Hello,

We equip workshops that assemble round plastic wall boxes, where the screws are still driven by hand. Please design a benchtop dual-head screw fastening gantry for them. We expect to sell 300 a year. One operator must be able to load boxes while others are being screwed.

A box is 64 mm in diameter and 43 mm high, with a foot 12 mm wide that reaches 36 mm from its centre. Some have an 18 mm side spout. Each takes four M3 x 10 pan-head screws (PH1), on a 27 mm radius, in bosses 42 mm up with 2.5 mm pilot holes. Boxes are worked in fours, so 16 screws, in 30 s at most. Torque must be settable up to 0.7 N m. The screws arrive loose in bags and must reach the bits without being handled.

Later products need room: at least 450 mm of travel across, 350 mm front to back and 90 mm vertically, with 10 kg of work in each loading place. Sideways and front-to-back moves should reach 700 mm/s and return to a taught point within 0.1 mm.

Everything, hoses and screw supply included, must stay within 1,100 mm of bench width, 850 mm of depth and 1,000 mm of height, and weigh no more than 120 kg. The bench has 220 V, of which you may use 500 W, and shop air at 0.6 MPa from an 8 mm hose. Dropped screws and plastic crumbs are part of daily life there.

When somebody presses stop, or the mains fail, nothing may sink on to the work or a hand.

We aim for a build cost of about 5,000 euros. Processes and suppliers are up to you.

Kind regards

# The design

**What 30 seconds asks for**

A 10 mm screw of 0.5 mm pitch needs 20 turns, or 0.67 s at 1,800 rpm. I allow 0.4 s for the bit's way down and up, and about 1.1 s for moving and feeding: 2.2 s in all. Sixteen screws one after another take 35 s. Two drivers working together need eight cycles, about 18 s. So the bits stand 94 mm apart, the boxes have the same pitch, and both bits always do the same screw in neighbouring boxes.

**The beam stands still and two tables move**

Loading during work calls for two fixtures. A turntable with two plates of 182 x 224 mm back to back sweeps a 484 mm circle, and still leaves the front-to-back motion to be found. A travelling beam would carry posts, head and X drive at 700 mm/s. I choose a fixed beam over two shuttle tables. Each table moves 400 mm front to back, and the head moves 500 mm across and 100 mm down. A table at its front end stays within the base.

The posts stand outside the 620 mm base, so the beam spans its full width. The beam is a hollow extrusion, 86 mm high. Two bits pressing with 104 N each (86 N of air and 18 N of the driver's own weight), 222 mm ahead of its box, twist it with 46 N m. Its closed hollow resists that, but the openings for motor and harness weaken it near the posts, so the give at the bits is to be tested.

**One belt drive, four times**

A ball screw of 10 mm lead would turn at 4,200 rpm for 700 mm/s, which needs a servo motor. The cost aim decides for toothed belts and open-loop steppers. A 24-tooth pulley of 3 mm pitch gives 72 mm a turn, so 800 mm/s is 667 rpm.

- **Tables:** 2 N m on an 11.5 mm radius pulls 175 N at rest, and about 105 N at full speed. A loaded table of about 12.9 kg needs 65 N at 5 m/s².
- **X:** the same motor moves about 9.3 kg, which needs 47 N.
- **Z:** 1.3 N m on 16 teeth gives 170 N. The head weighs about 5.7 kg, or 56 N, so a brake of the same torque holds three times its weight.

Each carriage has two rails and four ball blocks, size 15 on X and size 12 elsewhere. The foremost screw lies 115 mm ahead of a table's middle, and the block centres are only 40 mm apart. The 208 N push there puts about 350 N on each front block. The rails lie under fixed covers, and the carriages reach round them, so screws dropped at the tables land on a closed roof.

**Air pushes, Z approaches**

Each screw seats at its own moment, so each driver needs its own stroke. A 16 mm air cylinder moves it 60 mm, and a spring takes up what is left when the head lands. A cylinder above the driver would reach 995 mm before any coupling is added. Standing behind the driver it tops out at 884 mm.

At 0.5 MPa a cylinder pushes 86 N (173 mm² of piston). With both pressing, Z must hold 172 N less 20 N for the rest of the head: 152 N of its 170 N.

**From a bag to a boss**

A presenter on the deck is the simple way to supply screws. Two pick-up points 94 mm apart, in the 104 mm between the fixtures, would leave 5 mm on each side. I blow the screws through tubes instead, from a feeder beside the base. A drum with eight scoops lifts them on to a vibrated track, and a slide drops them in turn into two outlets. The tubes have a 6 mm bore, for 5.6 mm heads.

In the nose, two hardened steel jaws hold the screw. Their 5 mm beak enters a 12 mm hole in the fixture's lid and stops 1.8 mm over the boss, so the point is in its hole before the jaws open. The bit lifts from 69 to 9 mm below the head plate's edge, clear of the screw's inlet, which joins 34 mm below it.

**Fixtures that change with the product**

The nest is acetal, and the plates are 10 mm phenolic laminate. Both are routed, with no moulds or dies. The nest's pockets clock each box by its foot. A side spout clears the 8 mm nest in the model, where it starts 13 mm up; the brief doesn't give its height, so that must be measured on a box. An air-driven lid lies on the boxes while the bits work, and the fixture lifts off its table as a unit.

**What a stop does**

The button drops a safety relay, with no software between. The relay cuts the mains to the drives' 48 V supply, closes the Z brake and vents the lids. Venting the strokes too would let each 1.8 kg driver sink. Their valves therefore take air ahead of the dump valve, through a check valve, and spring back to "up" without current.

**Mass and manufacture**

The deck is 12 mm steel: 564 x 643 x 12 mm is 34 kg. At 20 mm it would be 57 kg and take the machine from about 109 kg to over 130 kg.

At 300 a year, extrusion dies pay for the long pieces: base sides and front, posts, beam, column, rail beds and covers. Sheet brackets and panels are laser-cut, and folded where needed, with no dies of their own. The X and Z carriages and the head's plates and brackets are milled from aluminium; the tables' carriages are sawn from an extrusion. The nose and the feeder's slide, where screws rub, are alloy steel. Motors, rails, belts, servo screwdrivers, cylinders, valves and all electronics but two output boards are bought.

**Cables, assembly and service**

The head's harness climbs inside the left post, runs in the beam and crosses to the head in a drag chain. Small chains serve the tables.

Deck and sides come first, then table drives, posts and beam, column, heads and fixtures. The electrics sit on a tray that goes in from below with the floor plate, and comes out the same way. Behind each table's front end plate a screw tensions its belt.

**Check against the brief**

- **Loading during work:** met by the layout, as one table stands in front of the head while the bits work over the other.
- **Loose screws to the bits:** to be tested; the feeder sorts them and blows them to the jaws.
- **Air supply:** met. Base and feeder each have a regulator that takes an 8 mm tube and brings 0.6 MPa down to 0.5, but the shop has only one hose. It ends in a valve on the rear panel, whose tee feeds them both.
- **16 screws in 30 s:** about 18 s by estimate; to be tested.
- **0.7 N m:** met; the drivers are rated at 0.8 N m, and the current limit of their servo drives sets the torque.
- **Travel:** met, with 500, 400 and 100 mm. Both bits together reach only 406 mm of the width.
- **10 kg at 700 mm/s:** the pull suffices on paper; ramps to be tested.
- **Return within 0.1 mm:** to be tested. The steppers have no encoders, and their pulleys overhang.
- **Space:** met without the guards, at about 990 x 760 x 884 mm, with the head at its left end, the bits up and a table at its back end. That leaves the guards and doors 110 mm of width, 90 mm of depth and 116 mm of height; to be checked.
- **120 kg:** about 109 kg by estimate, which leaves 11 kg for the guards and doors; to be weighed with them.
- **500 W:** to be tested. The two supplies could deliver 924 W, and nothing in the model holds them to 500 W. The buyer has yet to say whether the average over a cycle counts; if not, the drives' currents must be limited until the peaks fit too.
- **Nothing sinks at a stop:** missed for the lids, as one that is vented in mid-swing falls shut with about 0.2 kg. A friction hinge at each lid's pivot must hold it where it is, and the actuator then has to move it against that drag. The lid's weight turns its pivot with 0.25 N m, which leaves 0.45 of the actuator's 0.7 N m. The drag must stay between these two over hundreds of swings a day, and a hinge that does so has yet to be found. To be tested for head and drivers. If the shop's air fails as well, the drivers creep down once the trapped air has leaked away. Each needs a spring that lifts more than its 18 N, which costs push on the screw.
- **Dropped screws:** the covers shield the belt axes' rails except at the slots for the carriages, and the two short rails behind the drivers are open. Crumbs meet only wipers and bearing shields. To be tested.
- **5,000 euros:** not costed yet; all parts and the assembly must be priced before release. Belts, open-loop steppers, one drive layout for the four belt axes, extrusions and laser-cut sheet serve it.

Three weak spots remain. Above about 0.55 MPa the two cylinders can push Z off its position, so the base's regulator must stay at 0.5 MPa. The strokes keep their pressure after a stop, so the air must be shut off and let out before service. The valve that takes the shop's hose can be locked shut, and then vents the tubes behind it. A button on the same panel lets out what the check valve still holds. The drivers then sink with 18 N each, so hands must stay off the head until both are down. And there is no guard or light curtain; the slots in the base's two sides can take one, and a risk assessment must settle it. Fixed guards must close off the head and part the two loading places. Each place needs a door that stays locked until its table stands in front and the head is over the other table, and that keeps both there while it is open.

The model that follows has no guards, doors, friction hinges or driver springs yet. They must be in, and tested together with the shop's valve and the vent button, before we release the machine.

design.py (build123d, millimetres) builds the pieces and their assembly, and ends with product, the parts list, where each made piece names the folder of its shop programs. Its other words: bodies: what moves as one, the first standing still; joins: how the copies of a body hold; joints: a tree, each at 0 in the pose drawn; stops: copies that meet at the end of a range; loops: pins that close a linkage; couples: gears, screws, belts and cables; springs: their two ends; cables: drawn only; order: each copy with the way it comes from, and how far; show: about six seconds of the product at work; yearly: how many are made in a year; spec: the ratings, loads, sizes and flows of such a product; drives: what moves each axis; tools: tool points with their payload. Part 1 of 6:

FILE: design.py
"""Benchtop screw fastening gantry with two servo drivers, two shuttle tables and a blow feeder."""

import math
from collections import defaultdict
from contextlib import contextmanager
from typing import NamedTuple

from build123d import *


UP, DOWN, RIGHT, LEFT, BACK, FRONT = (0, 0, 1), (0, 0, -1), (1, 0, 0), (-1, 0, 0), (0, 1, 0), (0, -1, 0)
SIDES = (-1, 1)
CUT = Mode.SUBTRACT
ORIGIN, UPSIDE_DOWN = Location(), Rot(180, 0, 0)

# ---------------------------------------------------------------- fasteners

CAP, BUTTON, PAN, SUNK, GRUB = "ISO4762", "ISO7380", "ISO7045", "ISO10642", "ISO4026"
PITCH = {3: 0.5, 4: 0.7, 5: 0.8, 6: 1.0, 8: 1.25}
CLEARANCE = {3: 3.4, 4: 4.5, 5: 5.5, 6: 6.6, 8: 9}
COUNTERBORE = {3: 6.5, 4: 8.5, 5: 10, 6: 11}
HEX_KEY = {3: 2.5, 4: 3, 5: 4, 6: 5}
HEADS = {CAP: {3: (5.5, 3), 4: (7, 4), 5: (8.5, 5), 6: (10, 6)}, BUTTON: {3: (5.7, 1.65), 4: (7.6, 2.2), 5: (9.5, 2.75)}, PAN: {3: (5.6, 2.4), 4: (8, 3.1)}}
SUNK_HEAD = 2.24
CLINCH, CLINCH_SHANK = {3: (4.2, 6.3, 1.5), 4: (5.4, 7.9, 2)}, 0.9  # clinch nuts: hole, body, height
# Screws and set screws on the moving axes and in the feeder go in with medium thread locker, as do the pendant's pegs.
# A dowel stands half in each piece: 0.02 tight in the first, and with 0.02 of play in the one that is put on it.
DOWEL, DOWEL_DEPTH, DOWEL_FITS, LEAD_IN = 4, 5, (3.98, 4.02), 0.5


class Screws(NamedTuple):
    """A pattern of like screws. A seat is the middle of the face under the head, with z toward the head."""

    kind: str
    d: float
    length: float
    seats: list

    def at(self, *frames):
        return self._replace(seats=[frame * seat for frame in frames for seat in self.seats])

    def inside(self, frame):
        return self.at(frame.inverse())


def facing(at, way):
    return Location(Plane(origin=at, z_dir=way))


def screws(kind, d, length, way, points):
    return Screws(kind, d, length, [facing(point, way) for point in points])


def both_sides(kind, d, length, x, points):
    """Screws that go in from the left and from the right, at (y, z)."""
    return Screws(kind, d, length, [facing((s * x, y, z), (s, 0, 0)) for s in SIDES for y, z in points])


def axes(origin, x, z):
    return Location(Plane(origin=origin, x_dir=x, z_dir=z))


# ---------------------------------------------------------------- base

HALF_WIDTH, BASE_BACK, BASE_BOTTOM, DECK_TOP = 310, 688, 24, 125
DECK_FRONT, DECK_HALF = 45, 282
DECK_THICK, SIDE_WALL, STEEL_SHEET = 12, 8, 2
DECK_UNDER = DECK_TOP - DECK_THICK
FLOOR_UNDER = BASE_BOTTOM - STEEL_SHEET
TRIM_SHEET = 1.5
# Side profile: distance in from the outer face, height, corner radius. It has a T-slot on top and a ledge for the deck.
SIDE_SECTION = [(0, BASE_BOTTOM, 1), (32, BASE_BOTTOM, 1), (32, 32, 1), (SIDE_WALL, 32, 3), (SIDE_WALL, 105, 3), (46, 105, 1), (46, DECK_UNDER, 1),
                (28, DECK_UNDER), (28, DECK_TOP, 0.5), (19, DECK_TOP), (19, 124), (17.5, 124), (17.5, DECK_TOP), (13, DECK_TOP, 0.5), (13, 122, 0.5),
                (15.5, 122, 0.5), (15.5, 116, 1), (4.5, 116, 1), (4.5, 122, 0.5), (7, 122, 0.5), (7, DECK_TOP, 0.5), (0, DECK_TOP, 1),
                (0, 101), (1, 101), (1, 99), (0, 99), (0, 41), (1, 41), (1, 39), (0, 39)]
SLOT_NUT, SLOT_NUTS = (10.4, 10, 4), [Pos(10 - HALF_WIDTH, y, 116) for y in (51, 62, 73, 84)]  # spares, for a guard or lamp
SLOPE_RUN, PLINTH = 38, 16
FRONT_FACE = [(SLOPE_RUN, DECK_TOP, 1), (0, DECK_TOP - SLOPE_RUN, 1), (0, 58, 1), (PLINTH, 42, 1), (PLINTH, BASE_BOTTOM, 1)]
FRONT_SECTION = [(DECK_FRONT, DECK_TOP, 0.5), *FRONT_FACE, (DECK_FRONT, BASE_BOTTOM, 0.5), (DECK_FRONT, 28, 0.5), (27, 28, 1), (27, 33, 2), (20, 33, 1), (20, 44, 2),
                 (11, 53, 2), (11, 64, 2), (4, 64, 1), (4, 79, 1), (11, 79, 2), (11, 86, 1), (7.5, 90.25, 1), (35, 117.75, 1), (38, 114.5, 1), (DECK_FRONT, 114.5, 1)]
END_CAP_BACK = 56
SLOPE = axes((0, SLOPE_RUN / 2, DECK_TOP - SLOPE_RUN / 2), RIGHT, (0, -1, 1))
SLOPE_WALL = 3
BUTTON_PLACES, BUTTON_HOLE = (-102, -45, 0, 45, 102), 19
STOP_PLACE, STOP_HOLE = 256, 22
KEYPAD, KEYPAD_SIZE, KEYPAD_HOLE = SLOPE * Pos(-199.5, -1), (136, 45), (128, 30)
ROCKER, ROCKER_HOLE = axes((HALF_WIDTH, 108, 70), BACK, RIGHT), (22, 30)
ROCKER_WALL, ROCKER_RELIEF = 2, (32, 40)  # the side is thinned from inside for the rocker's catches
PENDANT_SOCKET, PENDANT_SOCKET_HOLE = axes((HALF_WIDTH, 150, 74), BACK, RIGHT), (28.2, 11.5)
D_SUB_CENTRES, JACK_POST, JACK_THREAD = 33.32, 6, (2.85, 0.635)  # D-sub 15, shell A of IEC 60807, with 4-40 locks
MAINS_INLET, MAINS_INLET_HOLE = axes((HALF_WIDTH, 630, 70), BACK, RIGHT), (30, 28)
HARNESS_WAY, HARNESS_SLOT = (524, 78), (30, 44)
AIR_ENTRY = (360, 58)
WIRE_HOLE, HOSE_HOLE = 7, 14  # for push-in grommets
CROSS_BAR, CROSS_BAR_Y = (520, 40, 16), (235, 505)
SPARE_HOLES = [(x, y) for x in (-27, -7) for y in (405, 420, 520, 535)]
FEEDER_SOCKET, SOCKET_BODY, SOCKET_FLANGE = (14, 640), 16, (32, 2)
CHAIN_X, DECK_UNION_Y = 256, (592, 627)
LID_WIRES = [(s * (CHAIN_X - 16), 585) for s in SIDES]
TRAY_TOP, TRAY_HALF, TRAY_Y = 34, 250, (70, 610)
FAN = axes((0, BASE_BACK, 70), RIGHT, FRONT)
FOOT_PLACES = [(s * 294, y) for s in SIDES for y in (120, 630)]
# Units on the tray: width, depth, height, places.
UNITS = {"Controller": (170, 110, 35, [(-140, 145)]), "Contactor": (45, 70, 50, [(130, 145)]), "Terminal block": (40, 80, 36, [(205, 145)]),
         "Stepper drive": (76, 110, 34, [(x, 320) for x in (-190, -100, -10, 80)]), "Logic supply": (97, 110, 30, [(190, 320)]),
         "Spindle drive": (90, 150, 48, [(-95, 500), (10, 500)]), "Motor supply": (124, 185, 50, [(165, 500)]),
         "Safety relay": (23, 90, 50, [(89, 145)]), "Fuse block": (30, 100, 35, [(79, 500)]), "Dump valve": (40, 50, 40, [(-205, 565)])}
VALVE_BLOCK, VALVE_BLOCK_PLACE = (56, 100, 42), (-205, 460)
# The strokes take their air ahead of the dump valve, through a tee and a check valve that hang in the tubes.
PUSH_IN, PUSH_IN_BORE, PUSH_IN_DEPTH = 12, 6.1, 13  # a push-in socket for tube 6
AIR_TEE, TEE_REACH, TEE_HUB, TEE_PASSAGE = Pos(-275, 356, 57), 17, 13, 4
CHECK_VALVE, CHECK_LENGTH = AIR_TEE * facing((0, TEE_REACH + 10, 0), BACK), 37
# A second tee behind the check valve leads to a vent button in the rear panel.
VENT_TEE = AIR_TEE * Pos(0, 2 * TEE_REACH + 20 + CHECK_LENGTH, 0) * Rot(0, 0, -90)
VENT_PLACE, VENT_HOLE, VENT_LENGTH = axes((AIR_TEE.position.X, BASE_BACK + STEEL_SHEET, AIR_TEE.position.Z), LEFT, BACK), 12, 30
VENT_PORT = Pos(0, 0, -VENT_LENGTH) * UPSIDE_DOWN
INLET_BOSS = 8
STROKE_INLET = facing((-VALVE_BLOCK[0] / 2 - INLET_BOSS, VENT_TEE.position.Y - VALVE_BLOCK_PLACE[1], AIR_TEE.position.Z - TRAY_TOP), LEFT)  # on the valve block
# The shop's hose ends in a lockable valve on the rear panel, whose tee feeds both regulators.
SHOP_VALVE, SHOP_VALVE_SIZE = axes((-110, BASE_BACK + STEEL_SHEET, 85), LEFT, BACK), (32, 44, 28)
SHOP_PORTS = [facing((-26, 0, 14), LEFT), facing((26, 0, 14), RIGHT), facing((0, -32, 14), FRONT)]  # to the feeder, to the base, from the shop
SHOP_BORE, SHOP_DEPTH = 8.1, 16  # a push-in socket for tube 8
SHOP_VALVE_SCREWS = screws(PAN, 4, 8, UP, [(s * 24, 14, 2) for s in SIDES])  # no longer, as a table's motor stands close behind the panel
BOARD_SIZE, BOARD_HOLES, BOARD_LIFT, BOARD_PLACE = (100, 70, 1.6), [(x, y) for x in (-45, 45) for y in (-30, 30)], 10, (20, 145)
EARTH_BAR, EARTH_BAR_SIZE, EARTH_PITCH = Pos(240, 208, TRAY_TOP), (10, 48, 10), 6
# Toothed earth terminals, each with one conductor, on masked, bare metal
SIDE_BONDS = {s: Pos(s * 272, 150, 105) * UPSIDE_DOWN for s in SIDES}
DECK_BOND, FRONT_BOND, REAR_BOND = Pos(240, 150, DECK_UNDER) * UPSIDE_DOWN, axes((170, 11, 58.7), UP, BACK), axes((70, BASE_BACK, 50), UP, FRONT)

DECK_SCREWS = screws(CAP, 5, 14, DOWN, [(s * 272, y, 105) for s in SIDES for y in (80, 280, 470, 660)])
CROSS_BAR_SCREWS = screws(CAP, 6, 16, DOWN, [(x, y, DECK_UNDER - 9.5) for y in CROSS_BAR_Y for x in (-230, 0, 230)])
END_CAP_SCREWS = both_sides(PAN, 3, 8, HALF_WIDTH + TRIM_SHEET, [(40.5, 119), (6.5, 83), (6.5, 59.5), (22, 28.5), (51, 91), (51, 56)])
REAR_SCREWS = screws(PAN, 4, 10, BACK, [(s * (HALF_WIDTH - 4), BASE_BACK + STEEL_SHEET, z) for s in SIDES for z in (52, 109)])
FLOOR_SCREWS = screws(PAN, 4, 8, DOWN, [(s * 290, y, FLOOR_UNDER) for s in SIDES for y in (70, 375, 670)])
FOOT_STUDS = screws(CAP, 8, 8, DOWN, [(x, y, BASE_BOTTOM) for x, y in FOOT_PLACES])
TRAY_SCREWS = screws(PAN, 4, 8, UP, [(s * 240, y, TRAY_TOP) for s in SIDES for y in (80, 400, 600)])
FAN_SCREWS = screws(PAN, 4, 10, DOWN, [(x, y, -STEEL_SHEET) for x in (-25, 25) for y in (-25, 25)]).at(FAN)
JACK_POSTS = screws(CAP, 3, 7, UP, [(s * D_SUB_CENTRES / 2, 0, 1) for s in SIDES]).at(PENDANT_SOCKET)
INLET_SCREWS = screws(PAN, 3, 8, UP, [(s * 20, 0, 2) for s in SIDES]).at(MAINS_INLET)
SOCKET_SCREWS = screws(PAN, 3, 8, UP, [(0, -12.5, SOCKET_FLANGE[1])]).at(*[Rot(0, 0, 120 * k) for k in range(3)])
EARTH_SCREW, REAR_EARTH_SCREW = screws(PAN, 4, 6, UP, [(0, 0, 1)]), screws(PAN, 4, 8, DOWN, [(0, 0, -STEEL_SHEET)]).at(REAR_BOND)


def ear_screws(depth):
    return screws(PAN, 4, 6, UP, [(0, s * (depth / 2 + 5), 2) for s in SIDES])


UNIT_SCREWS = Screws(PAN, 4, 6, [seat for _, depth, _, places in [*UNITS.values(), (*VALVE_BLOCK, [VALVE_BLOCK_PLACE])]
                                 for place in places for seat in ear_screws(depth).at(Pos(*place, TRAY_TOP)).seats])
EARTH_BAR_SCREWS = ear_screws(EARTH_BAR_SIZE[1]).at(EARTH_BAR)
BOARD_SPACERS = screws(CAP, 3, 5, UP, [(x, y, 0) for x, y in BOARD_HOLES])
BOARD_SCREWS = screws(PAN, 3, 6, UP, [(x, y, BOARD_LIFT + BOARD_SIZE[2]) for x, y in BOARD_HOLES])
BOARD = Pos(*BOARD_PLACE, TRAY_TOP)
BOARD_CORNER, BOARD_SUPPLY, BOARD_CONTROL, BOARD_OUTPUTS = 2, (-30, -26), (10, -26), [(13 * k - 32.5, 26) for k in range(6)]

# ---------------------------------------------------------------- the four belt axes
# An axis has its origin on the rail seats, midway along the rails; x runs from motor to idler and z toward the carriage.


class Guide(NamedTuple):
    rail: tuple  # width, height, hole pitch
    block: tuple  # length, width, height over the seat, gap under it
    holes: tuple  # of a block: along, across, depth


MGN12 = Guide((12, 8, 25), (35, 27, 13, 3), (15, 20, 3.5))
MGN15 = Guide((15, 10, 40), (42, 32, 16, 4), (20, 25, 4))


BLOCK_GRIP = 5  # under the heads of a block's screws
BELT_PITCH, BELT_WIDTH, BELT_EDGE = 3, 15, 2  # 3M


class Wheel(NamedTuple):
    teeth: int
    flange: float
    way: float  # the hole that it passes through

    @property
    def radius(self):
        return self.teeth * BELT_PITCH / math.tau

    @property
    def offset(self):
        """Of its axis from the idler's, so that the clamped run of the belt is parallel to the rails."""
        return LARGE_WHEEL.radius - self.radius


LARGE_WHEEL, SMALL_WHEEL = Wheel(24, 26, 30), Wheel(16, 18, 26)  # the belt passes between their flanges and the channel


class BeltAxis(NamedTuple):
    guide: Guide
    wheel: Wheel
    travel: float
    saddle: float  # length of the carriage
    overrun: float  # of the rails, past each end of the travel
    gauge: float  # from the middle to each rail
    floor: float  # of the belt channel
    web: float  # from that floor to the motor's face
    motor: float
    idler: float
    carriage: float  # where it stands
    clamp: float  # from the carriage's middle
    home: int  # the end that has the switch
    fixed_at: range  # the rail holes that take a screw
    rail_screw: float

    @property
    def rail(self):
        return self.travel + self.saddle + 2 * self.overrun

    @property
    def top(self):
        return self.guide.block[2]


HEAD_X, TABLE_Y = -112.5, 325
Y_SPACING, Y_MIDDLE, BED_FLOOR = 134, 370, 4
BEAM_Z, BEAM_SEAT_Y, COLUMN_SEAT_Y, COLUMN_Z = 432, 505, 432, 472
Y_AXIS = BeltAxis(MGN12, LARGE_WHEEL, 400, 75, 7.5, 32, -2, 14, -285, 267, Y_MIDDLE - TABLE_Y, 0, 1, range(-225, 226, 50), 14)
X_AXIS = BeltAxis(MGN15, LARGE_WHEEL, 500, 86, 5, 23, -22, 9, -277.5, 277.5, -HEAD_X, 0, 1, range(-280, 281, 40), 12)
Z_AXIS = BeltAxis(MGN12, SMALL_WHEEL, 100, 75, 5, 21.5, -18, 9, -105, 72, -50, -10, -1, range(-75, 76, 25), 10)
Y_FRAMES = [axes((s * Y_SPACING, Y_MIDDLE, DECK_TOP + BED_FLOOR), FRONT, UP) for s in SIDES]
X_FRAME = axes((0, BEAM_SEAT_Y, BEAM_Z), LEFT, FRONT)
Z_FRAME = axes((HEAD_X, COLUMN_SEAT_Y, COLUMN_Z), DOWN, FRONT)

# 57 mm stepper (NEMA 23), pulley, idler and belt; heights count from the channel's floor.
MOTOR_SQUARE, MOTOR_LENGTH, MOTOR_HOLES, MOTOR_PILOT, SHAFT, SHAFT_LENGTH = 57, 76, 47.14, 38.1, 8, 30
MOTOR_SEAT = MOTOR_PILOT + 0.1
SHAFT_FLAT = 0.5  # on the shafts of all motors and actuators
BELT_TIP, BELT_ROOT, BELT_BACK = 10, 11.1, 12.3  # radii on the idler
WHEEL_LOW, WHEEL_HIGH, FLANGE = 0.5, 18.5, LARGE_WHEEL.flange
BEARING_BORE, BEARING_OUTSIDE, BEARING_WIDTH, BEARING_LEVELS = 6, 13, 5, (3.5, 13.5)  # ball bearing 686
IDLER_FOOT, IDLER_TOP, TENSION_HEIGHT = (16, 29), 24.5, 12
CLAMP_HALF, CLAMP_TOP, CLAMP_BACK, PAD_BACK = 9, 19.5, -2.5, 5
SWITCH_GAP, BUFFER, STOP_BUFFER = 0.5, 10, 15
SHOULDER, SEAT_STOCK = (3, 2), 0.3  # the first rail is pushed against a shoulder, milled with the seats; the second is trued from it by the saddle
FLAG_SHEET = 0.8

MOTOR_SCREWS = screws(CAP, 4, 12, DOWN, [(a * MOTOR_HOLES / 2, b * MOTOR_HOLES / 2, -5) for a in SIDES for b in SIDES])
PULLEY_SCREW = screws(GRUB, 4, 5, BACK, [(0, SHAFT / 2 - SHAFT_FLAT + 5, -3)])
IDLER_SCREWS = screws(CAP, 4, 16, UP, [(sum(IDLER_FOOT) / 2, s * 10, 8) for s in SIDES])
PAD_SCREWS = screws(SUNK, 3, 12, FRONT, [(s * 4.5, CLAMP_BACK, 6) for s in SIDES])
CLAMP_SCREWS = screws(CAP, 3, 12, UP, [(s * 4.5, 1.5, CLAMP_TOP + 5) for s in SIDES])
Y_CLAMP_SCREWS = screws(SUNK, 3, 10, UP, [(s * 4.5, 1.5, CLAMP_TOP + 3.5) for s in SIDES])
SWITCH_SCREWS = screws(PAN, 3, 6, UP, [(8, s * 3, 2.5) for s in SIDES])


def motor_at(axis):
    return Pos(axis.motor, axis.wheel.offset, axis.floor - axis.web)


def motor_screws(axis):
    """An offset motor has two screws under a wall of the profile, so it takes short ones in blind holes."""
    return (MOTOR_SCREWS._replace(length=10) if axis.wheel.offset else MOTOR_SCREWS).at(motor_at(axis))


def pulley_at(axis):
    return Pos(axis.motor, axis.wheel.offset, axis.floor)


def idler_at(axis):
    return Pos(axis.idler, 0, axis.floor)


def clamp_at(axis):
    """On the carriage."""
    return Pos(axis.clamp, 0, axis.floor)


def switch_at(axis):
    return axes((axis.home * (axis.rail / 2 + SWITCH_GAP), -axis.gauge, 0), (axis.home, 0, 0), UP)


def flag_at(axis):
    """On the carriage's end."""
    return axes((axis.home * axis.saddle / 2, -axis.gauge, axis.top), (axis.home, 0, 0), UP)


def blocks_at(axis):
    return [Pos(a * (axis.saddle - axis.guide.block[0]) / 2, b * axis.gauge) for a in SIDES for b in SIDES]


def block_screws(guide):
    return screws(CAP, 3, 8, UP, [(a * guide.holes[0] / 2, b * guide.holes[1] / 2, guide.block[2] + BLOCK_GRIP) for a in SIDES for b in SIDES])


def rail_screws(axis, offsets=None):
    return screws(CAP, 3, axis.rail_screw, UP, [(a, b, axis.guide.rail[1] - 4.5) for b in offsets or (-axis.gauge, axis.gauge) for a in axis.fixed_at])


class Stops(NamedTuple):
    """Two buffers at each end of an axis, which the saddle meets end on, 1.5 to 4 past its travel. They stop it from full speed within 4."""

    faces: tuple  # that they stand on, at the motor's end and the idler's
    rods: tuple  # between face and buffer
    across: float
    height: float


def stop_studs(stops, end):
    return screws(CAP, 4, 5, (-end, 0, 0), [(stops.faces[end > 0], s * stops.across, stops.height) for s in SIDES])


def tension_screw(axis, seat):
    return screws(CAP, 4, 20, RIGHT, [(seat, 0, axis.floor + TENSION_HEIGHT)])


FLAG_SCREW = screws(BUTTON, 3, 5, RIGHT, [(FLAG_SHEET, 6, 3.5)])

# Y bed and cover, across and up from the rail seats.
Y_HALF, BED_ENDS, Y_COVER_TOP, END_BLOCK = 53.5, (-316.5, 315), 25, (15, 49, 18)
Y_STOPS = Stops((BED_ENDS[0] + END_BLOCK[0], BED_ENDS[1] - END_BLOCK[0]), (45, 45), 43, 13)
BED_HALF = [(17, Y_AXIS.floor, 0.5), (17, 0, 0.5), (50.5, 0, 1), (50.5, 11, 0.5), (Y_HALF, 11, 0.5), (Y_HALF, 5), (52.7, 5), (52.7, 3.5), (Y_HALF, 3.5), (Y_HALF, -BED_FLOOR, 0.5)]
Y_COVER_HALF = [(Y_HALF, Y_COVER_TOP, 1), (Y_HALF, 18.8, 0.5), (46.3, 18.8, 0.5), (46.3, 22.5, 1)]
Y_CHEEK, TABLE_UNDER = (54.5, 67.5), 170
Y_ROOF_TOP, GLIDE, GLIDE_Y = Y_AXIS.floor + CLAMP_TOP + 3.5, (8, 1.2), 30.5  # two strips on the saddle carry the cover when it is leant on
BED_END_FRAMES = [Pos(BED_ENDS[1], 0), axes((BED_ENDS[0], 0, 0), LEFT, UP)]
END_BLOCK_SCREWS = screws(CAP, 4, 20, UP, [(-END_BLOCK[0] / 2, s * 32, 10) for s in SIDES])
END_PLATE_SCREWS = screws(PAN, 4, 8, RIGHT, [(TRIM_SHEET, s * 41, 3.5) for s in SIDES])
Y_COVER_SCREWS = screws(PAN, 3, 8, RIGHT, [(TRIM_SHEET, s * 49.8, 21.9) for s in SIDES])
Y_TENSION = tension_screw(Y_AXIS, BED_ENDS[1] - 6)
Y_SWITCH_WIRE = (Y_AXIS.rail / 2 + 26, -Y_AXIS.gauge)

# Posts, beam and beam cover.
POST_THICK, POST_Y, POST_TOP, POST_WALL = 30, (478, 570), 477, 5
POST_OUTER = HALF_WIDTH + POST_THICK
POST_GROOVES = (488, 560)
BEAM_HALF, BEAM_BACK, CHANNEL = 43, -65, 15.5
BEAM_SECTION_HALF = [(CHANNEL, X_AXIS.floor, 0.5), (CHANNEL, 0, 0.5), (40, 0, 0.5), (40, 14, 0.5), (BEAM_HALF, 14, 1), (BEAM_HALF, 2), (42.3, 2), (42.3, 0), (BEAM_HALF, 0),
                     (BEAM_HALF, -14), (42.3, -14), (42.3, -16), (BEAM_HALF, -16), (BEAM_HALF, BEAM_BACK, 1.5)]
BEAM_VOIDS = [(-39.5, -19, X_AXIS.floor, -9), (19, 39.5, X_AXIS.floor, -9), (-39.5, 39.5, BEAM_BACK + 3.5, X_AXIS.floor - X_AXIS.web)]
HARNESS_Y, HARNESS_EXIT = 550, (-262, -212)
BEAM_COVER_HALF, BEAM_COVER_THICK, BEAM_COVER_CROWN = 36, 8, 2.5
PENDANT = axes((POST_OUTER, 528, 403), BACK, RIGHT)
POST_SCREWS = both_sides(CAP, 6, 12, HALF_WIDTH + POST_WALL, [(y, z) for y in (496, 552) for z in (48, 109)])
POST_DOWELS = {s: [facing((s * HALF_WIDTH, y, HARNESS_WAY[1]), (s, 0, 0)) for y in (496, 552)] for s in SIDES}
BEAM_SCREWS = both_sides(CAP, 5, 16, HALF_WIDTH + POST_WALL, [(y, BEAM_Z + s * 33) for y in (509.5, 531.5) for s in SIDES])
BEAM_COVER_SCREWS = screws(PAN, 4, 10, FRONT, [(s * 334, POST_Y[0] - 4.5, BEAM_Z + t * 18) for s in SIDES for t in SIDES])
POST_CAP_SCREWS = screws(BUTTON, 4, 8, UP, [(0, s * 42, TRIM_SHEET) for s in SIDES])
POST_CAPS = [Pos(s * (HALF_WIDTH + POST_THICK / 2), sum(POST_Y) / 2, POST_TOP) for s in SIDES]
CABLE_PLATE = Pos(-258, 552, BEAM_Z + BEAM_HALF)
CABLE_PLATE_SCREWS = screws(PAN, 3, 5, UP, [(-10, s * 8, TRIM_SHEET) for s in SIDES])
PENDANT_PEGS = screws(CAP, 4, 8, UP, [(s * 24, -25, 2.2) for s in SIDES]).at(PENDANT)
X_TENSION = tension_screw(X_AXIS, HALF_WIDTH + POST_WALL)
X_STOPS = Stops((-HALF_WIDTH, HALF_WIDTH), (0, 0), 7, 21.5)
X_MOTOR_WIRE = 187.5
X_SWITCH_WIRE = (498, BEAM_Z + X_AXIS.gauge)

# Z column, its cover, caps and hood.
COLUMN_HALF, COLUMN_ENDS, CAP_THICK = 38, (-139, 104), 6
COLUMN_BACK = Z_AXIS.floor - Z_AXIS.web
COLUMN_SECTION_HALF = [(CHANNEL, Z_AXIS.floor, 0.5), (CHANNEL, 0, 0.5), (35.7, 0, 0.5), (35.7, 11, 0.5), (COLUMN_HALF, 11, 0.5), (COLUMN_HALF, -8), (37.3, -8), (37.3, -10), (COLUMN_HALF, -10),
                       (COLUMN_HALF, COLUMN_BACK, 1)]
COLUMN_VOIDS = [(-34.5, -19, Z_AXIS.floor, -7), (19, 34.5, Z_AXIS.floor, -7)]
Z_COVER_HALF = [(30, 22, 0.5), (30, 25, 1), (27, 28, 1)]
X_ARM, Z_CHEEK = (39, 48), (35, 45)
CAP_FRAMES = [Pos(COLUMN_ENDS[1], 0), axes((COLUMN_ENDS[0], 0, 0), LEFT, UP)]
COLUMN_SCREWS = screws(CAP, 5, 12, UP, [(COLUMN_Z - BEAM_Z + s * sum(X_ARM) / 2, t * 9.5, Z_AXIS.floor - 5.5) for s in SIDES for t in SIDES])
COLUMN_DOWELS = [Z_FRAME * Pos(COLUMN_Z - BEAM_Z + s * sum(X_ARM) / 2, s * 25, COLUMN_BACK) for s in SIDES]
CAP_SCREWS = screws(SUNK, 4, 14, RIGHT, [(CAP_THICK, s * 31.5, Z_AXIS.floor - 4.2) for s in SIDES])
Z_COVER_SCREWS = screws(SUNK, 3, 12, RIGHT, [(CAP_THICK, s * 18, 25) for s in SIDES])
Z_TENSION = tension_screw(Z_AXIS, COLUMN_ENDS[1] + CAP_THICK)
Z_STOPS = Stops(COLUMN_ENDS, (35, 0), 7, 16)
HOOD = Pos(HEAD_X, COLUMN_SEAT_Y, 620)
HOOD_Y, HOOD_SKIRT, HOOD_SHELF = (-31, 106), 48, (-39, 139)
HOOD_HALF = COLUMN_HALF + TRIM_SHEET
HOOD_SCREWS = both_sides(PAN, 3, 6, HOOD_HALF, [(22.5, -42), (22.5, -30)])
JUNCTION = axes((-HOOD_HALF, 76, -26), FRONT, LEFT)
JUNCTION_SCREWS = screws(PAN, 3, 6, UP, [(s * 19, 0, 3) for s in SIDES]).at(JUNCTION)
Z_SWITCH_WIRE = (-6, -22)  # on the hood's left side

# ---------------------------------------------------------------- head
# The head's origin is the middle of the plate's lower front edge; a tool's origin is on its bit, at the same height.

HEAD = Pos(HEAD_X, 385, 346)
PLATE_THICK, PLATE_HEIGHT, BIT_SPACING, BIT_AHEAD = 10, 257, 47, 57
PLATE_HALF = [(89, PLATE_HEIGHT, 2), (89, 84, 2), (65, 84, 5.5), (65, 44), (59, 38, 5.5), (59, 0), (35, 0), (35, 39, 5.5), (28, 46), (28, 214, 5.5)]
TOOLS = [Pos(s * BIT_SPACING, -BIT_AHEAD, 0) for s in SIDES]
STROKE, CUSHION = 60, 15
ROD_X, ROD_Y, ROD = 28, 44, 6  # the driver passes the cylinder's bracket by 2
RAIL_GROOVE, SLIDER_LIP = 1, 2  # they locate rail and slider; shelf and nose arm are dowelled
SHELF_Z, SHELF_HALF = (89, 97), 35
DRIVER_SIZE, DRIVER_LEVELS, DRIVER_BOSS, PLUG_Y = (68, 62), (SHELF_Z[1], 109, 220, 226), 30, -9
SLIDER_HALF, SLIDER_Y, SLIDER_TOP = 15, (32, BIT_AHEAD + RAIL_GROOVE - MGN12.block[2]), 174
COUPLER_Z, COUPLER = (154, 177), 10
BRACKET_Z, BRACKET_HALF, CYLINDER_NOSE = (214, 243, PLATE_HEIGHT), 12, 16
PORT_LEVELS, CYLINDER_BLOCK = (266, 378), 20
ARM_HALF, ARM_THICK, SPIGOT = 12, 10, 12
BIT_TIP, BIT = -69, 3
BIT_SCREW = screws(GRUB, 4, 8, FRONT, [(0, -10, 62)])
TOOL_RAIL, TOOL_RAIL_LENGTH = axes((0, BIT_AHEAD + RAIL_GROOVE, 151), UP, FRONT), 190  # long enough for stroke and cushion together
TOOL_BLOCKS = [TOOL_RAIL * Pos(a, 0) for a in (-36.5, 1.5)]
HEAD_SCREWS = screws(CAP, 5, 12, FRONT, [(s * sum(Z_CHEEK) / 2, 6.5, z) for s in SIDES for z in (149, 203)])
HEAD_DOWELS = [HEAD * facing((s * sum(Z_CHEEK) / 2, PLATE_THICK, 176), FRONT) for s in SIDES]
TOOL_RAIL_SCREWS = rail_screws(Z_AXIS, (0,)).at(TOOL_RAIL)
TOOL_BUFFER = screws(CAP, 4, 4, UP, [(-(TOOL_RAIL_LENGTH + BUFFER) / 2, 0, 0)]).at(TOOL_RAIL)
SLIDER_SCREWS = block_screws(MGN12)._replace(length=12).at(Pos(0, 0, 4)).at(*TOOL_BLOCKS)
SHELF_SCREWS = screws(CAP, 4, 16, DOWN, [(s * 4, sum(SLIDER_Y) / 2, SHELF_Z[0]) for s in SIDES])
SHELF_DOWELS = [facing((s * 11, sum(SLIDER_Y) / 2 + 1, SHELF_Z[1]), DOWN) for s in SIDES]
DRIVER_SCREWS = screws(CAP, 4, 12, DOWN, [(s * 25, t * 22, SHELF_Z[0] + 4.5) for s in SIDES for t in SIDES])
ARM_SCREW = screws(CAP, 5, 20, BACK, [(0, BIT_AHEAD + PLATE_THICK, ARM_THICK / 2)])
ARM_DOWELS = [facing((s * 8, BIT_AHEAD, ARM_THICK / 2), BACK) for s in SIDES]
NOSE_SCREW = screws(GRUB, 4, 6, LEFT, [(-ARM_HALF, 0, ARM_THICK / 2)])
BRACKET_SCREWS = [screws(CAP, 4, length, BACK, [(s * 8.5, BIT_AHEAD - ROD_Y + PLATE_THICK, z) for s in SIDES]) for length, z in ((16, 220), (14, 250))]
CYLINDERS = [Pos(s * ROD_X, ROD_Y, 0) for s in SIDES]
SPARE_LEVELS = (208, 196)

# Nose for pan screws M3 x 10; its inlet leans toward +x.
FED_SCREW, FED_HEAD, FED_RECESS = 10, HEADS[PAN][3], 1.6
SCREW_WAY, INLET_LEAN, INLET_MEETS, INLET_FACE, TUBE, TUBE_LENGTH, TUBE_SEAT = 6.2, 28, -34, 26, 8, 23, 7
NOSE_BOTTOM, NOSE_HALF, NOSE_EARS, JAW_HALF, JAW_SLOT_FLOOR = -38, 6.5, 11, 4.9, 4.5
JAW_PIVOT, JAW_PIN, JAW_SPRING_Z, JAW_SPRING_SEATS, JAW_OPENS = (8, -24), 2.5, -16, (2.5, 9.5), 7.8
JAW_PIN_SEAT = JAW_PIN - 0.02
JAW_TIP, JAW_TOP, JAW_FACE, BEAK, BEAK_TOP = -56, NOSE_BOTTOM - 2, 0.1, 2.7, -51
BEAK_ROUND = (5, 3.5)  # diameter and length of the tip, which opens inside the lid's hole
# A funnel leads the screw into its chamber. There its point stands 2.6 out of the beak, which holds the shank until the point is in its hole.
JAW_FUNNEL, JAW_GROOVES = (8.6, -46), ((6, -47.5), (3.5, JAW_TIP - 2))  # a diameter, and how far down it runs
JAW_OUTLINE = [(6, -13), (10.5, -13), (11, -24), (10.5, -34), (8, -42), (BEAK, BEAK_TOP, 3), (BEAK, JAW_TIP), (JAW_FACE, JAW_TIP), (JAW_FACE, JAW_TOP),
               (JAW_SLOT_FLOOR, JAW_TOP, 1.6), (JAW_SLOT_FLOOR, -30), (5.4, -26)]
JAW_FLANK = [(JAW_HALF, JAW_OUTLINE[0][1]), (JAW_HALF, -45), (BEAK, BEAK_TOP, 3), (BEAK, JAW_TIP)]
INLET = Pos(0, 0, INLET_MEETS) * Rot(0, INLET_LEAN, 0)
RING_SENSORS = [axes((-225, 275, 604), (0.85, -0.2, -0.33), (-0.15, -1, 0.15)), axes((10, 311, 582), (-0.76, -0.25, -0.6), (0.6, 0, -0.8))]

# ---------------------------------------------------------------- fixtures
# A fixture's origin is the middle of its table plate's lower front edge.

FIXTURE_X, FIXTURE_FRONT, FIXTURE_HALF, LAMINATE = 143, 194, 91, 10
FIXTURES = [Pos(s * FIXTURE_X, FIXTURE_FRONT, TABLE_UNDER) for s in SIDES]
TABLE_DEPTH, SUB_DEPTH, TIER_DEPTH, NEST_DEPTH, PLATE_CORNER = 224, 209, 166, 160, 5
PILLAR, PILLAR_PLACES = (10, 20), [(s * 82, y) for s in SIDES for y in (12, 151)]
PILLAR_SPIGOT = (7, 2)  # at both ends, 0.04 under its seat
TIER_Z = 2 * LAMINATE + PILLAR[1]
NEST_Z = (TIER_Z + LAMINATE, TIER_Z + LAMINATE + 8)
LID_Z, LID_Y, LID_HOLE, LID_OPENS = (93, 98), (2, 168), 12, 80
BOX, BOX_PLACES, BOX_SCREWS = 64, [(s * BIT_SPACING, y) for s in SIDES for y in (43, 110)], 27
BOX_SEAT = BOX + 0.4
BOX_KEY, BOX_BOSS_TOP = (12, 36), 42  # width and reach of the foot that clocks a box, and the height of its screw bosses
LID_PIVOT, LID_ARM_X, LID_ARM_HALF, PIVOT_PIN = (188, 62), 55, 8, 6
LID_PIN_PLACES, REST_Y = [(s * 80, 69) for s in SIDES], (62, 91)
LUG_X, LUG_THICK = 69, 10
SADDLE_SCREWS = screws(CAP, 5, 14, UP, [(a, s * sum(Y_CHEEK) / 2, TABLE_UNDER - DECK_TOP - BED_FLOOR + 4.5) for a in (-25, 25) for s in SIDES])
SADDLE_DOWELS = [Pos(0, s * sum(Y_CHEEK) / 2, TABLE_UNDER - DECK_TOP - BED_FLOOR) for s in SIDES]
SUB_SCREWS = screws(BUTTON, 5, 20, UP, [(s * x, y, 2 * LAMINATE) for s in SIDES for x, y in ((82, 200), (55, 35))])
SUB_DOWELS, NEST_DOWELS = ([Pos(0, y, z) for y in (12, 145)] for z in (LAMINATE, NEST_Z[0]))
KEY_HOLE = 10  # in the tier plate, under the boxes, over the front screws of the sub plate
PILLAR_SCREWS = screws(CAP, 4, 40, UP, [(x, y, NEST_Z[0] + 2) for x, y in PILLAR_PLACES])
REST_SCREWS = screws(CAP, 4, 20, DOWN, [(0, y, NEST_Z[0] - 4) for y in (69, 84)])
LID_WASHER = (4.3, 9, 0.8)  # bore, diameter, thickness
LID_SCREWS = screws(CAP, 4, 14, UP, [(0, y, LID_Z[1] + LID_WASHER[2]) for y in (150, 160)])
LID_ARMS = [Pos(s * LID_ARM_X, 0) for s in SIDES]
LID_PIN_SCREWS = screws(SUNK, 3, 10, UP, [(x, y, LID_Z[1]) for x, y in LID_PIN_PLACES])
LUG_SCREWS = screws(CAP, 4, 14, DOWN, [(0, LID_PIVOT[0] + s * 5.5, LAMINATE + 4.5) for s in SIDES])
LUGS = [Pos(s * LUG_X, 0) for s in SIDES]
PIVOT_SCREW = screws(GRUB, 4, 10, BACK, [(0, LID_PIVOT[0] + PIVOT_PIN / 2 - SHAFT_FLAT + 10, LID_PIVOT[1])])
CROSS_PIN, CROSS_PIN_SIZE, CROSS_PIN_SEAT = Pos(4.5, *LID_PIVOT), (2.5, 16), 2.45  # through arm and shaft, for the lid's torque
ACTUATOR_SCREWS = screws(CAP, 4, 14, UP, [(1, LID_PIVOT[0] + s * 13, 2 * LAMINATE + 6) for s in SIDES])
ARM_STRIP_SCREWS = screws(PAN, 4, 12, UP, [(x, 216.5, LAMINATE + 3) for x in (64, 82)])

# ---------------------------------------------------------------- drag chains
# A chain's origin is its first pin; x runs along the lower run toward the bend.


class Chain(NamedTuple):
    pitch: float
    half_width: float
    half_height: float
    links: int
    end: tuple  # the last pin
    droop: float  # of the upper run
    closed: bool


LINK_BEND, ANCHOR_LENGTH = 45, 24
X_CHAIN = Chain(25, 15, 10, 26, (HEAD_X + 169, 106), 7, True)
Y_CHAIN = Chain(20, 9, 7.5, 32, (143, 58), 12.5, False)
X_CHAIN_FRAME = Pos(-157, 555, BEAM_Z + BEAM_HALF + X_CHAIN.half_height + 0.5)
Y_CHAIN_FRAMES = [axes((s * CHAIN_X, 535, DECK_TOP + Y_CHAIN.half_height + 0.5), FRONT, UP) for s in SIDES]


def fixed_anchor_screws(chain):
    return screws(SUNK, 3, 6, UP, [(x, 0, 2.5 - chain.half_height) for x in (-11, -19)])


def moving_anchor_at(chain):
    return Pos(chain.end[0], 0, chain.end[1]) * Rot(0, 0, 180)


def moving_anchor_screws(chain):
    return screws(SUNK, 3, 6, UP, [(x, 0, 2.5 - chain.half_height) for x in (11, 19)])


def headings(chain, shift=0.0):
    """The direction of each link when the moving end has gone shift toward the bend: a straight, a bend and a drooping straight."""
    turn = math.pi + math.radians(chain.droop)

    def laid(straight, radius):
        swept = lambda s: min(max(s - straight, 0), turn * radius) ** 2 / (2 * radius) + max(s - straight - turn * radius, 0) * turn
        return [(swept((k + 1) * chain.pitch) - swept(k * chain.pitch)) / chain.pitch for k in range(chain.links)]

    def miss(straight, radius):
        angles = laid(straight, radius)
        return complex(chain.pitch * sum(map(math.cos, angles)) - chain.end[0] - shift, chain.pitch * sum(map(math.sin, angles)) - chain.end[1])

    straight, radius = (chain.links * chain.pitch + chain.end[0] + shift) / 2 - 90, 55
    for _ in range(8):
        off = miss(straight, radius)
        p, q = miss(straight + 1, radius) - off, miss(straight, radius + 1) - off
        cross = lambda u, v: u.real * v.imag - u.imag * v.real
        straight, radius = straight - cross(off, q) / cross(p, q), radius - cross(p, off) / cross(p, q)
    return [math.degrees(angle) for angle in laid(straight, radius)]

def link_places(chain):
    places, pin = [], Vector()
    for angle in headings(chain):
        places.append(Pos(pin) * Rot(0, -angle, 0))
        pin += Vector(math.cos(math.radians(angle)), 0, math.sin(math.radians(angle))) * chain.pitch
    return places


# ---------------------------------------------------------------- filter regulators
# The origin is on the wall, level with the top of the bracket; x points away from the wall.

REGULATOR_OUT, REGULATOR_NECK = 32, 30
REGULATOR_SCREWS = screws(PAN, 4, 8, RIGHT, [(STEEL_SHEET, s * 13, -16) for s in SIDES])
MAIN_REGULATOR = axes((-HALF_WIDTH, 432, 110), LEFT, UP)

# ---------------------------------------------------------------- feeder
# Its origin is on the bench, under the middle of its front.

FEEDER = Pos(434, 173, 0)
CASE_HALF, CASE_DEPTH, CASE_BOTTOM, CASE_SKIRT, CASE_WAIST, CASE_TOP, CASE_SHEET = 99, 292, 33, 83, 171, 267, 1.5
CASE_INNER = CASE_HALF - CASE_SHEET
LID_SEAM, LID_CREASE, LID_BROW = 130, 92, 193
CASE_SEAM = LID_SEAM + 0.5
PAN_TOP = 97
SCREEN, SCREEN_WINDOW = axes((0, CASE_SHEET, 137), RIGHT, FRONT), (66, 44)
LAMP_PLACES, LAMP_HOLE = ((-76, 56), (-53, 56)), 16
SMALL_PLUGS, LOW_PLUGS, LARGE_PLUG = ((62, 124), (62, 107)), ((-18, 68), (-18, 52)), (51, 66)
SMALL_HOLE, LARGE_HOLE = 11, 21
HOSE_EXITS, SERVICE_EXITS = ((-62, 68), (62, 68)), ((-25, 68), (25, 68))
HINGE = Pos(0, LID_SEAM, CASE_TOP)
HINGE_X, HINGE_AXIS, HINGE_LEAF = 55, 2.5, 1.2
HANDLE_Y, HANDLE_HALF = 152, 40
FILL_OPENING, HATCH = (-33, 33, 170, 204), (-84, 84, 163, 268)
HATCH_STUDS = [Pos(FILL_OPENING[k] - s * 2.5, FILL_OPENING[2 + k] - s * 2.5, CASE_TOP + STEEL_SHEET) * UPSIDE_DOWN for k, s in enumerate(SIDES)]  # in two corners of the opening
CASE_LIP = 15  # stiffens the top under the handle
LID_SLOPE = axes((0, 0, LID_BROW), RIGHT, (0, LID_BROW - CASE_TOP, LID_CREASE))
LID_KNOB = LID_SLOPE * Pos(0, 14, 0)
FEEDER_FEET = screws(CAP, 6, 9, DOWN, [(s * 80, y, CASE_BOTTOM) for s in SIDES for y in (20, 272)])
CASE_SCREWS = both_sides(PAN, 3, 5, CASE_HALF, [(y, 90) for y in (40, 252)])
HINGE_SCREWS = screws(PAN, 3, 5, UP, [(s * HINGE_X + t * 7, 8, HINGE_LEAF) for s in SIDES for t in SIDES]).at(HINGE)
LID_HINGE_SCREWS = HINGE_SCREWS.at(Pos(0, -16, 0))
HANDLE_SCREWS = screws(PAN, 4, 8, DOWN, [(s * HANDLE_HALF, HANDLE_Y, CASE_TOP - CASE_SHEET) for s in SIDES])
SCREEN_STUDS = [SCREEN * Pos(s * 42, 0, CASE_SHEET) * UPSIDE_DOWN for s in SIDES]
FEEDER_REGULATOR = axes((0, CASE_DEPTH, 230), BACK, UP)
BED_Z = (CASE_BOTTOM + CASE_SHEET, CASE_BOTTOM + CASE_SHEET + 8)
DRUM_Z, DRUM_D, DRUM_DEPTH, DRUM_WALL = 172, 160, 32, 3
DRUM = axes((0, 244, DRUM_Z), RIGHT, FRONT)
SCOOPS, SCOOP_TIP, SCOOP_RAKE, SCOOP_THICK = 8, 63.5, 48, 4  # the tips lead by the rake, so they hold their screws until they are over the wings
DRUM_HUB, DRUM_MOTOR_SEAT = (20, -8), 12.1
SHIELD_Y, SHIELD_FOOT, MOTOR_WALL_Y = (208, 211), 231, (253, 261)
SHIELD_WINDOW = (DRUM_Z - 51, DRUM_Z + 45)  # all of it lies inside the scoops' tips, so no screw is caught between them and its edge
DRUM_MOTOR, DRUM_SHAFT = axes((0, MOTOR_WALL_Y[1], DRUM_Z), RIGHT, FRONT), 6
HOPPER_HALF, HOPPER_TOP, HOPPER_BACK_TOP, HOPPER_SHEET = 40, 256, 230, 1  # lower at the back, for the brake's punch
HOPPER_FLOOR = ((139, 170), (SHIELD_Y[0], SHIELD_WINDOW[0] + 1))  # it falls at 35 degrees, and ends above the sill
HOPPER_SLOPE = axes((0, *HOPPER_FLOOR[0]), RIGHT, (0, HOPPER_FLOOR[0][1] - HOPPER_FLOOR[1][1], HOPPER_FLOOR[1][0] - HOPPER_FLOOR[0][0]))
TRACK_Y, TRACK_Z, TRACK_GAP, TRACK_THICK = (50, 238), (175, 195), 3.3, 3
TRACK_HALF = TRACK_GAP / 2 + TRACK_THICK
WING_LENGTH, WING_REACH, WING_SLOPE = 25, 35, 38  # two wings in the drum gather what the scoops drop on to the track
WINGS = Pos(0, TRACK_Y[1] - WING_LENGTH / 2)
WIPER_Y, WIPER_HALF, WIPER_Z = (HOPPER_FLOOR[0][0] + HOPPER_SHEET, 168), 13, (TRACK_Z[1] + FED_HEAD[1] + 0.5, 210)
JET_PORT, JET = Pos(-5, 154, WIPER_Z[1]), (1.5, 200.6)  # the jet's bore and height
PHOTO_SENSOR, SENSOR_NUT = (4, 0.5, 18), (7, 2)  # thread, pitch and length; its lock nut
TRACK_SENSOR, TRACK_WIRE_Z = Pos(0, 144.5, WIPER_Z[0] + 0.5), 232
VIBRATOR_HALF, VIBRATOR_Y, VIBRATOR_TOP = 20, (62, 128), 160
GATE_HALF, GATE_Y, GATE_Z, GATE_FLOOR, GATE_WAY = 32, (19, 49.5), (173, TRACK_Z[1] - 0.3), 183, (31.5, 46)
GATE_STROKE, OUTLET_Y, POCKET_Y, GATE_ROD_AT = 15, 37, 43.2, (41.5, 189)
SHANK_WAY, HEAD_WAY, GATE_CEILING, GATE_TOP = 3.4, 6.4, GATE_Z[1] + 3.1, GATE_Z[1] + 7
POCKET_SENSOR = Pos(0, POCKET_Y, GATE_CEILING + 0.4)
STAND_Y, STAND_HALF, STAND_SET, STAND_FOOT = (20, 30), 25, 2, (3, 49, 88)  # the foot's thickness, reach and top
FEEDER_VALVES, FEEDER_BOARD = Pos(62, 140, BED_Z[1]), Pos(-57, 136, BED_Z[1]) * Rot(0, 0, 90)
FEEDER_TERMINALS, TERMINAL_STRIP = Pos(-79, 232, BED_Z[1]), (20, 50, 20)
MOTOR_WALL_SCREWS = screws(SUNK, 4, 16, DOWN, [(s * 30, sum(MOTOR_WALL_Y) / 2, BED_Z[0]) for s in SIDES])
SHIELD_SCREWS = screws(CAP, 4, 10, UP, [(s * 30, SHIELD_FOOT - 7, BED_Z[1] + SHIELD_Y[1] - SHIELD_Y[0]) for s in SIDES])
STAND_FOOT_SCREWS = screws(CAP, 4, 10, UP, [(s * 17, STAND_FOOT[1] - 6, BED_Z[1] + STAND_FOOT[0]) for s in SIDES])
STAND_SCREWS = screws(CAP, 5, 14, FRONT, [(s * 10, STAND_Y[0], z) for s, z in zip(SIDES, (62, 78))])
VIBRATOR_SCREWS = screws(CAP, 4, 12, UP, [(0, y, BED_Z[1] + 6) for y in (VIBRATOR_Y[0] - 6, VIBRATOR_Y[1] + 6)])
CARRIER_SCREWS = screws(CAP, 4, 16, UP, [(s * 14, y, VIBRATOR_TOP + 10) for s in SIDES for y in (70, 120)])
TRACK_SCREWS = screws(CAP, 3, 14, RIGHT, [(TRACK_HALF, y, TRACK_Z[0] + 4) for y in (80, 110)])
WING_SCREWS = screws(CAP, 3, 16, RIGHT, [(TRACK_HALF + HOPPER_SHEET, s * 6.5, TRACK_Z[0] + 4) for s in SIDES])
STRIP_SCREWS = screws(PAN, 3, 8, LEFT, [(-VIBRATOR_HALF - HOPPER_SHEET, y, VIBRATOR_TOP + 7) for y in (85, 105)])
HOPPER_SCREWS = screws(PAN, 3, 5, FRONT, [(s * (HOPPER_HALF + 10), SHIELD_Y[0] - HOPPER_SHEET, z) for s in SIDES for z in (146, 204)])
WIPER_SCREWS = screws(PAN, 3, 5, FRONT, [(s * 8, HOPPER_FLOOR[0][0], 205) for s in SIDES])
JET_EXIT = axes((-HOPPER_HALF, JET_PORT.position.Y, WIPER_Z[1] + 8), BACK, LEFT)
DRUM_MOTOR_SCREWS = screws(CAP, 3, 12, UP, [(s * 15.5, 0, MOTOR_WALL_Y[1] - MOTOR_WALL_Y[0]) for s in SIDES]).at(DRUM_MOTOR)
DRUM_SCREW = screws(GRUB, 4, 6, BACK, [(0, DRUM_SHAFT / 2 - SHAFT_FLAT + 6, -4)]).at(DRUM)
GATE_SCREWS = screws(CAP, 4, 16, UP, [(s * 16, sum(STAND_Y) / 2, GATE_Z[0] + 9) for s in SIDES])
GATE_CAP_SCREWS = screws(CAP, 3, 12, UP, [(s * 26, sum(STAND_Y) / 2, GATE_TOP) for s in SIDES])
GATE_CYLINDER_SCREWS = screws(CAP, 3, 10, RIGHT, [(GATE_HALF + 4, y, 178) for y in (25, 44)])

# ================================================================ features

PLANES = {"X": Plane.YZ, "Y": Plane.XZ, "Z": Plane.XY}
ON_BASE = (Align.CENTER, Align.CENTER, Align.MIN)


def outline(corners):
    """A face through corners (u, v) or (u, v, radius)."""
    points, runs = [Vector(c[0], c[1]) for c in corners], []
    for k, (corner, here) in enumerate(zip(corners, points)):
        before, after = (points[k - 1] - here).normalized(), (points[(k + 1) % len(points)] - here).normalized()
        if len(corner) < 3:
            runs.append([here])
            continue
        half, radius = math.radians(before.get_angle(after)) / 2, corner[2]
        reach = radius / math.tan(half)
        runs.append([here + before * reach, here + (before + after).normalized() * (radius / math.sin(half) - radius), here + after * reach])
    edges = []
    for run, following in zip(runs, runs[1:] + runs[:1]):
        if len(run) == 3:
            edges.append(Edge.make_three_point_arc(*run))
        if (following[0] - run[-1]).length > 1e-5:
            edges.append(Edge.make_line(run[-1], following[0]))
    return Face(Wire(edges))


def oblong(u0, u1, v0, v1, radius=None):
    return [(u, v, radius) if radius else (u, v) for u, v in ((u0, v0), (u1, v0), (u1, v1), (u0, v1))]


def centred(width, height, radius=None):
    return oblong(-width / 2, width / 2, -height / 2, height / 2, radius)


def symmetric(half):
    return [*half, *[(-c[0], *c[1:]) for c in reversed(half)]]


def polygon(count, across_flats):
    radius = across_flats / 2 / math.cos(math.pi / count)
    return [(radius * math.cos(math.tau * k / count), radius * math.sin(math.tau * k / count)) for k in range(count)]


def folded(line, thick):
    """The section of a bent sheet whose one face follows the line, with the metal on its left; the inner radius is one thickness."""
    points = [complex(*p) for p in line]
    ways = [(b - a) / abs(b - a) for a, b in zip(points, points[1:])]
    near, far = [], []
    for k, point in enumerate(points):
        into, out = ways[max(k - 1, 0)], ways[min(k, len(ways) - 1)]
        across = point + 1j * thick * (into + out) / (1 + (out / into).real)
        turn = (out / into).imag
        radii = ((), ()) if abs(turn) < 1e-6 else ((2 * thick,), (thick,)) if turn > 0 else ((thick,), (2 * thick,))
        near.append((point.real, point.imag, *radii[0]))
        far.append((across.real, across.imag, *radii[1]))
    return near + far[::-1]


def prism(axis, corners, start, end, mode=Mode.ADD, at=ORIGIN):
    """Extrudes an outline along X (corners are y, z), Y (x, z) or Z (x, y)."""
    way = Vector(*(axis == name for name in "XYZ"))
    face = at * Pos(way * min(start, end)) * PLANES[axis].location * outline(corners)
    extrude(face, amount=abs(end - start), dir=(at * Pos(way)).position - at.position, mode=mode)


def slab(x0, x1, y0, y1, z0, z1, mode=Mode.ADD):
    with Locations(((x0 + x1) / 2, (y0 + y1) / 2, (z0 + z1) / 2)):
        Box(abs(x1 - x0), abs(y1 - y0), abs(z1 - z0), mode=mode)


def rounds(places, d, start, end, mode=Mode.ADD):
    """Cylinders along the z of each place; a place is a Location or (x, y)."""
    with Locations(*[(p if isinstance(p, Location) else Pos(*p)) * Pos(0, 0, min(start, end)) for p in places]):
        Cylinder(d / 2, abs(end - start), align=ON_BASE, mode=mode)


def disc(d, start, end, mode=Mode.ADD):
    rounds([ORIGIN], d, start, end, mode)


def turned(profile, at=ORIGIN, mode=Mode.ADD):
    """Revolves corners (radius, z) about z."""
    revolve(at * Plane.XZ.location * outline(profile), axis=Axis(at.position, way_of(at)), mode=mode)


def way_of(place, local=UP):
    return (place * Pos(*local)).position - place.position


def clearance(pattern, sunk=0.0):
    """Clearance holes, with countersinks if the heads ask for them, or with counterbores that reach sunk above the seats."""
    rounds(pattern.seats, CLEARANCE[pattern.d], -pattern.length, 0, CUT)
    if pattern.kind == SUNK:
        rim, bore = SUNK_HEAD * pattern.d / 2, CLEARANCE[pattern.d] / 2
        with Locations(*[seat * Pos(0, 0, bore - rim) for seat in pattern.seats]):
            Cone(bore, rim, rim - bore, align=ON_BASE, mode=CUT)
    if sunk:
        rounds(pattern.seats, COUNTERBORE[pattern.d], 0, sunk, CUT)


def tapped(pattern, through=0.0):
    """Threads for the screws: blind, with their run-out and tap drill, or going on by through."""
    pitch = PITCH[pattern.d]
    depth = pattern.length + (through or math.ceil(3 * pitch) / 2)
    rounds(pattern.seats, pattern.d, -depth, 0, CUT)
    if not through:
        rounds(pattern.seats, round(pattern.d - pitch + 0.01, 1), -depth - math.ceil(3.2 * pitch) / 2, 0, CUT)


def clinch_holes(pattern):
    rounds(pattern.seats, CLINCH[pattern.d][0], -pattern.length - 1, 0, CUT)


def threaded(pattern, start, end):
    """Plain threads of a bought unit, from start to end below the seats."""
    rounds(pattern.seats, pattern.d, -end, -start, CUT)


def reamed(places, d, depth):
    """Blind holes that end in the drill's point."""
    for place in places:
        turned([(0, 0), (d / 2, 0), (d / 2, -depth), (0, -depth - 0.3 * d)], place, CUT)


def dowel_seats(places, frame=ORIGIN):
    reamed([frame.inverse() * place for place in places], DOWEL_FITS[0], DOWEL_DEPTH)


def dowel_holes(places, frame=ORIGIN):
    reamed([frame.inverse() * place * UPSIDE_DOWN for place in places], DOWEL_FITS[1], DOWEL_DEPTH + 0.5)


def lead_in(places, d, width=LEAD_IN):
    """Chamfers the mouths of bores; z of each place points out of its bore."""
    with Locations(*[place * Pos(0, 0, -width) for place in places]):
        Cone(d / 2, d / 2 + width, width, align=ON_BASE, mode=CUT)


def on_side(pattern, side):
    return pattern._replace(seats=[seat for seat in pattern.seats if seat.position.X * side > 0])


def across_x(*points):
    return [facing((0, y, z), RIGHT) for y, z in points]


def across_y(*points):
    return [facing((x, 0, z), BACK) for x, z in points]


# ================================================================ base


def side_section(side):
    return [(side * (HALF_WIDTH - c[0]), *c[1:]) for c in SIDE_SECTION]


def side_profile(side):
    with BuildPart() as part:
        prism("Y", side_section(side), DECK_FRONT, BASE_BACK)
        clearance(on_side(DECK_SCREWS, side))
        tapped(on_side(REAR_SCREWS, side))
        tapped(on_side(POST_SCREWS, side))
        dowel_seats(POST_DOWELS[side])
        tapped(Screws(PAN, 3, 8, on_side(END_CAP_SCREWS, side).seats[4:]), through=2)
        tapped(on_side(FLOOR_SCREWS, side), through=3)
        tapped(on_side(FOOT_STUDS, side), through=1)
        tapped(EARTH_SCREW.at(SIDE_BONDS[side]), through=3)
        if side < 0:
            y, z = HARNESS_WAY
            prism("X", centred(*HARNESS_SLOT, 6), 0, SIDE_WALL, CUT, Pos(-HALF_WIDTH, y, z))
            rounds(across_x(AIR_ENTRY), HOSE_HOLE, -HALF_WIDTH, SIDE_WALL - HALF_WIDTH, CUT)
            tapped(REGULATOR_SCREWS.at(MAIN_REGULATOR), through=5)
        else:
            for place, hole, corner in ((ROCKER, ROCKER_HOLE, 1.1), (PENDANT_SOCKET, PENDANT_SOCKET_HOLE, 3.5), (MAINS_INLET, MAINS_INLET_HOLE, 3.5)):
                prism("Z", centred(*hole, corner), -SIDE_WALL, 0, CUT, place)
            prism("Z", centred(*ROCKER_RELIEF, 5.5), -SIDE_WALL, -ROCKER_WALL, CUT, ROCKER)
            tapped(JACK_POSTS, through=3)
            tapped(INLET_SCREWS, through=3)
    return part.part


def make_left_side():
    return side_profile(-1)


def make_right_side():
    return side_profile(1)


def make_front_profile():
    with BuildPart() as part:
        prism("X", FRONT_SECTION, -HALF_WIDTH, HALF_WIDTH)
        rounds([SLOPE * Pos(x, 0) for x in BUTTON_PLACES], BUTTON_HOLE + 0.2, -SLOPE_WALL - 1, 1, CUT)
        rounds([SLOPE * Pos(STOP_PLACE, 0)], STOP_HOLE + 0.3, -SLOPE_WALL - 1, 1, CUT)
        prism("Z", centred(*KEYPAD_HOLE, 3.5), -SLOPE_WALL - 1, 1, CUT, KEYPAD)
        tapped(END_CAP_SCREWS._replace(seats=[seat for seat in END_CAP_SCREWS.seats if seat.position.Y < DECK_FRONT]))
        tapped(EARTH_SCREW.at(FRONT_BOND))
    return part.part


def make_end_cap():
    with BuildPart() as part:
        prism("X", [(END_CAP_BACK, DECK_TOP, 2), *FRONT_FACE, (END_CAP_BACK, BASE_BOTTOM, 2)], 0, TRIM_SHEET)
        clearance(on_side(END_CAP_SCREWS, 1).at(Pos(-HALF_WIDTH, 0)))
    return part.part
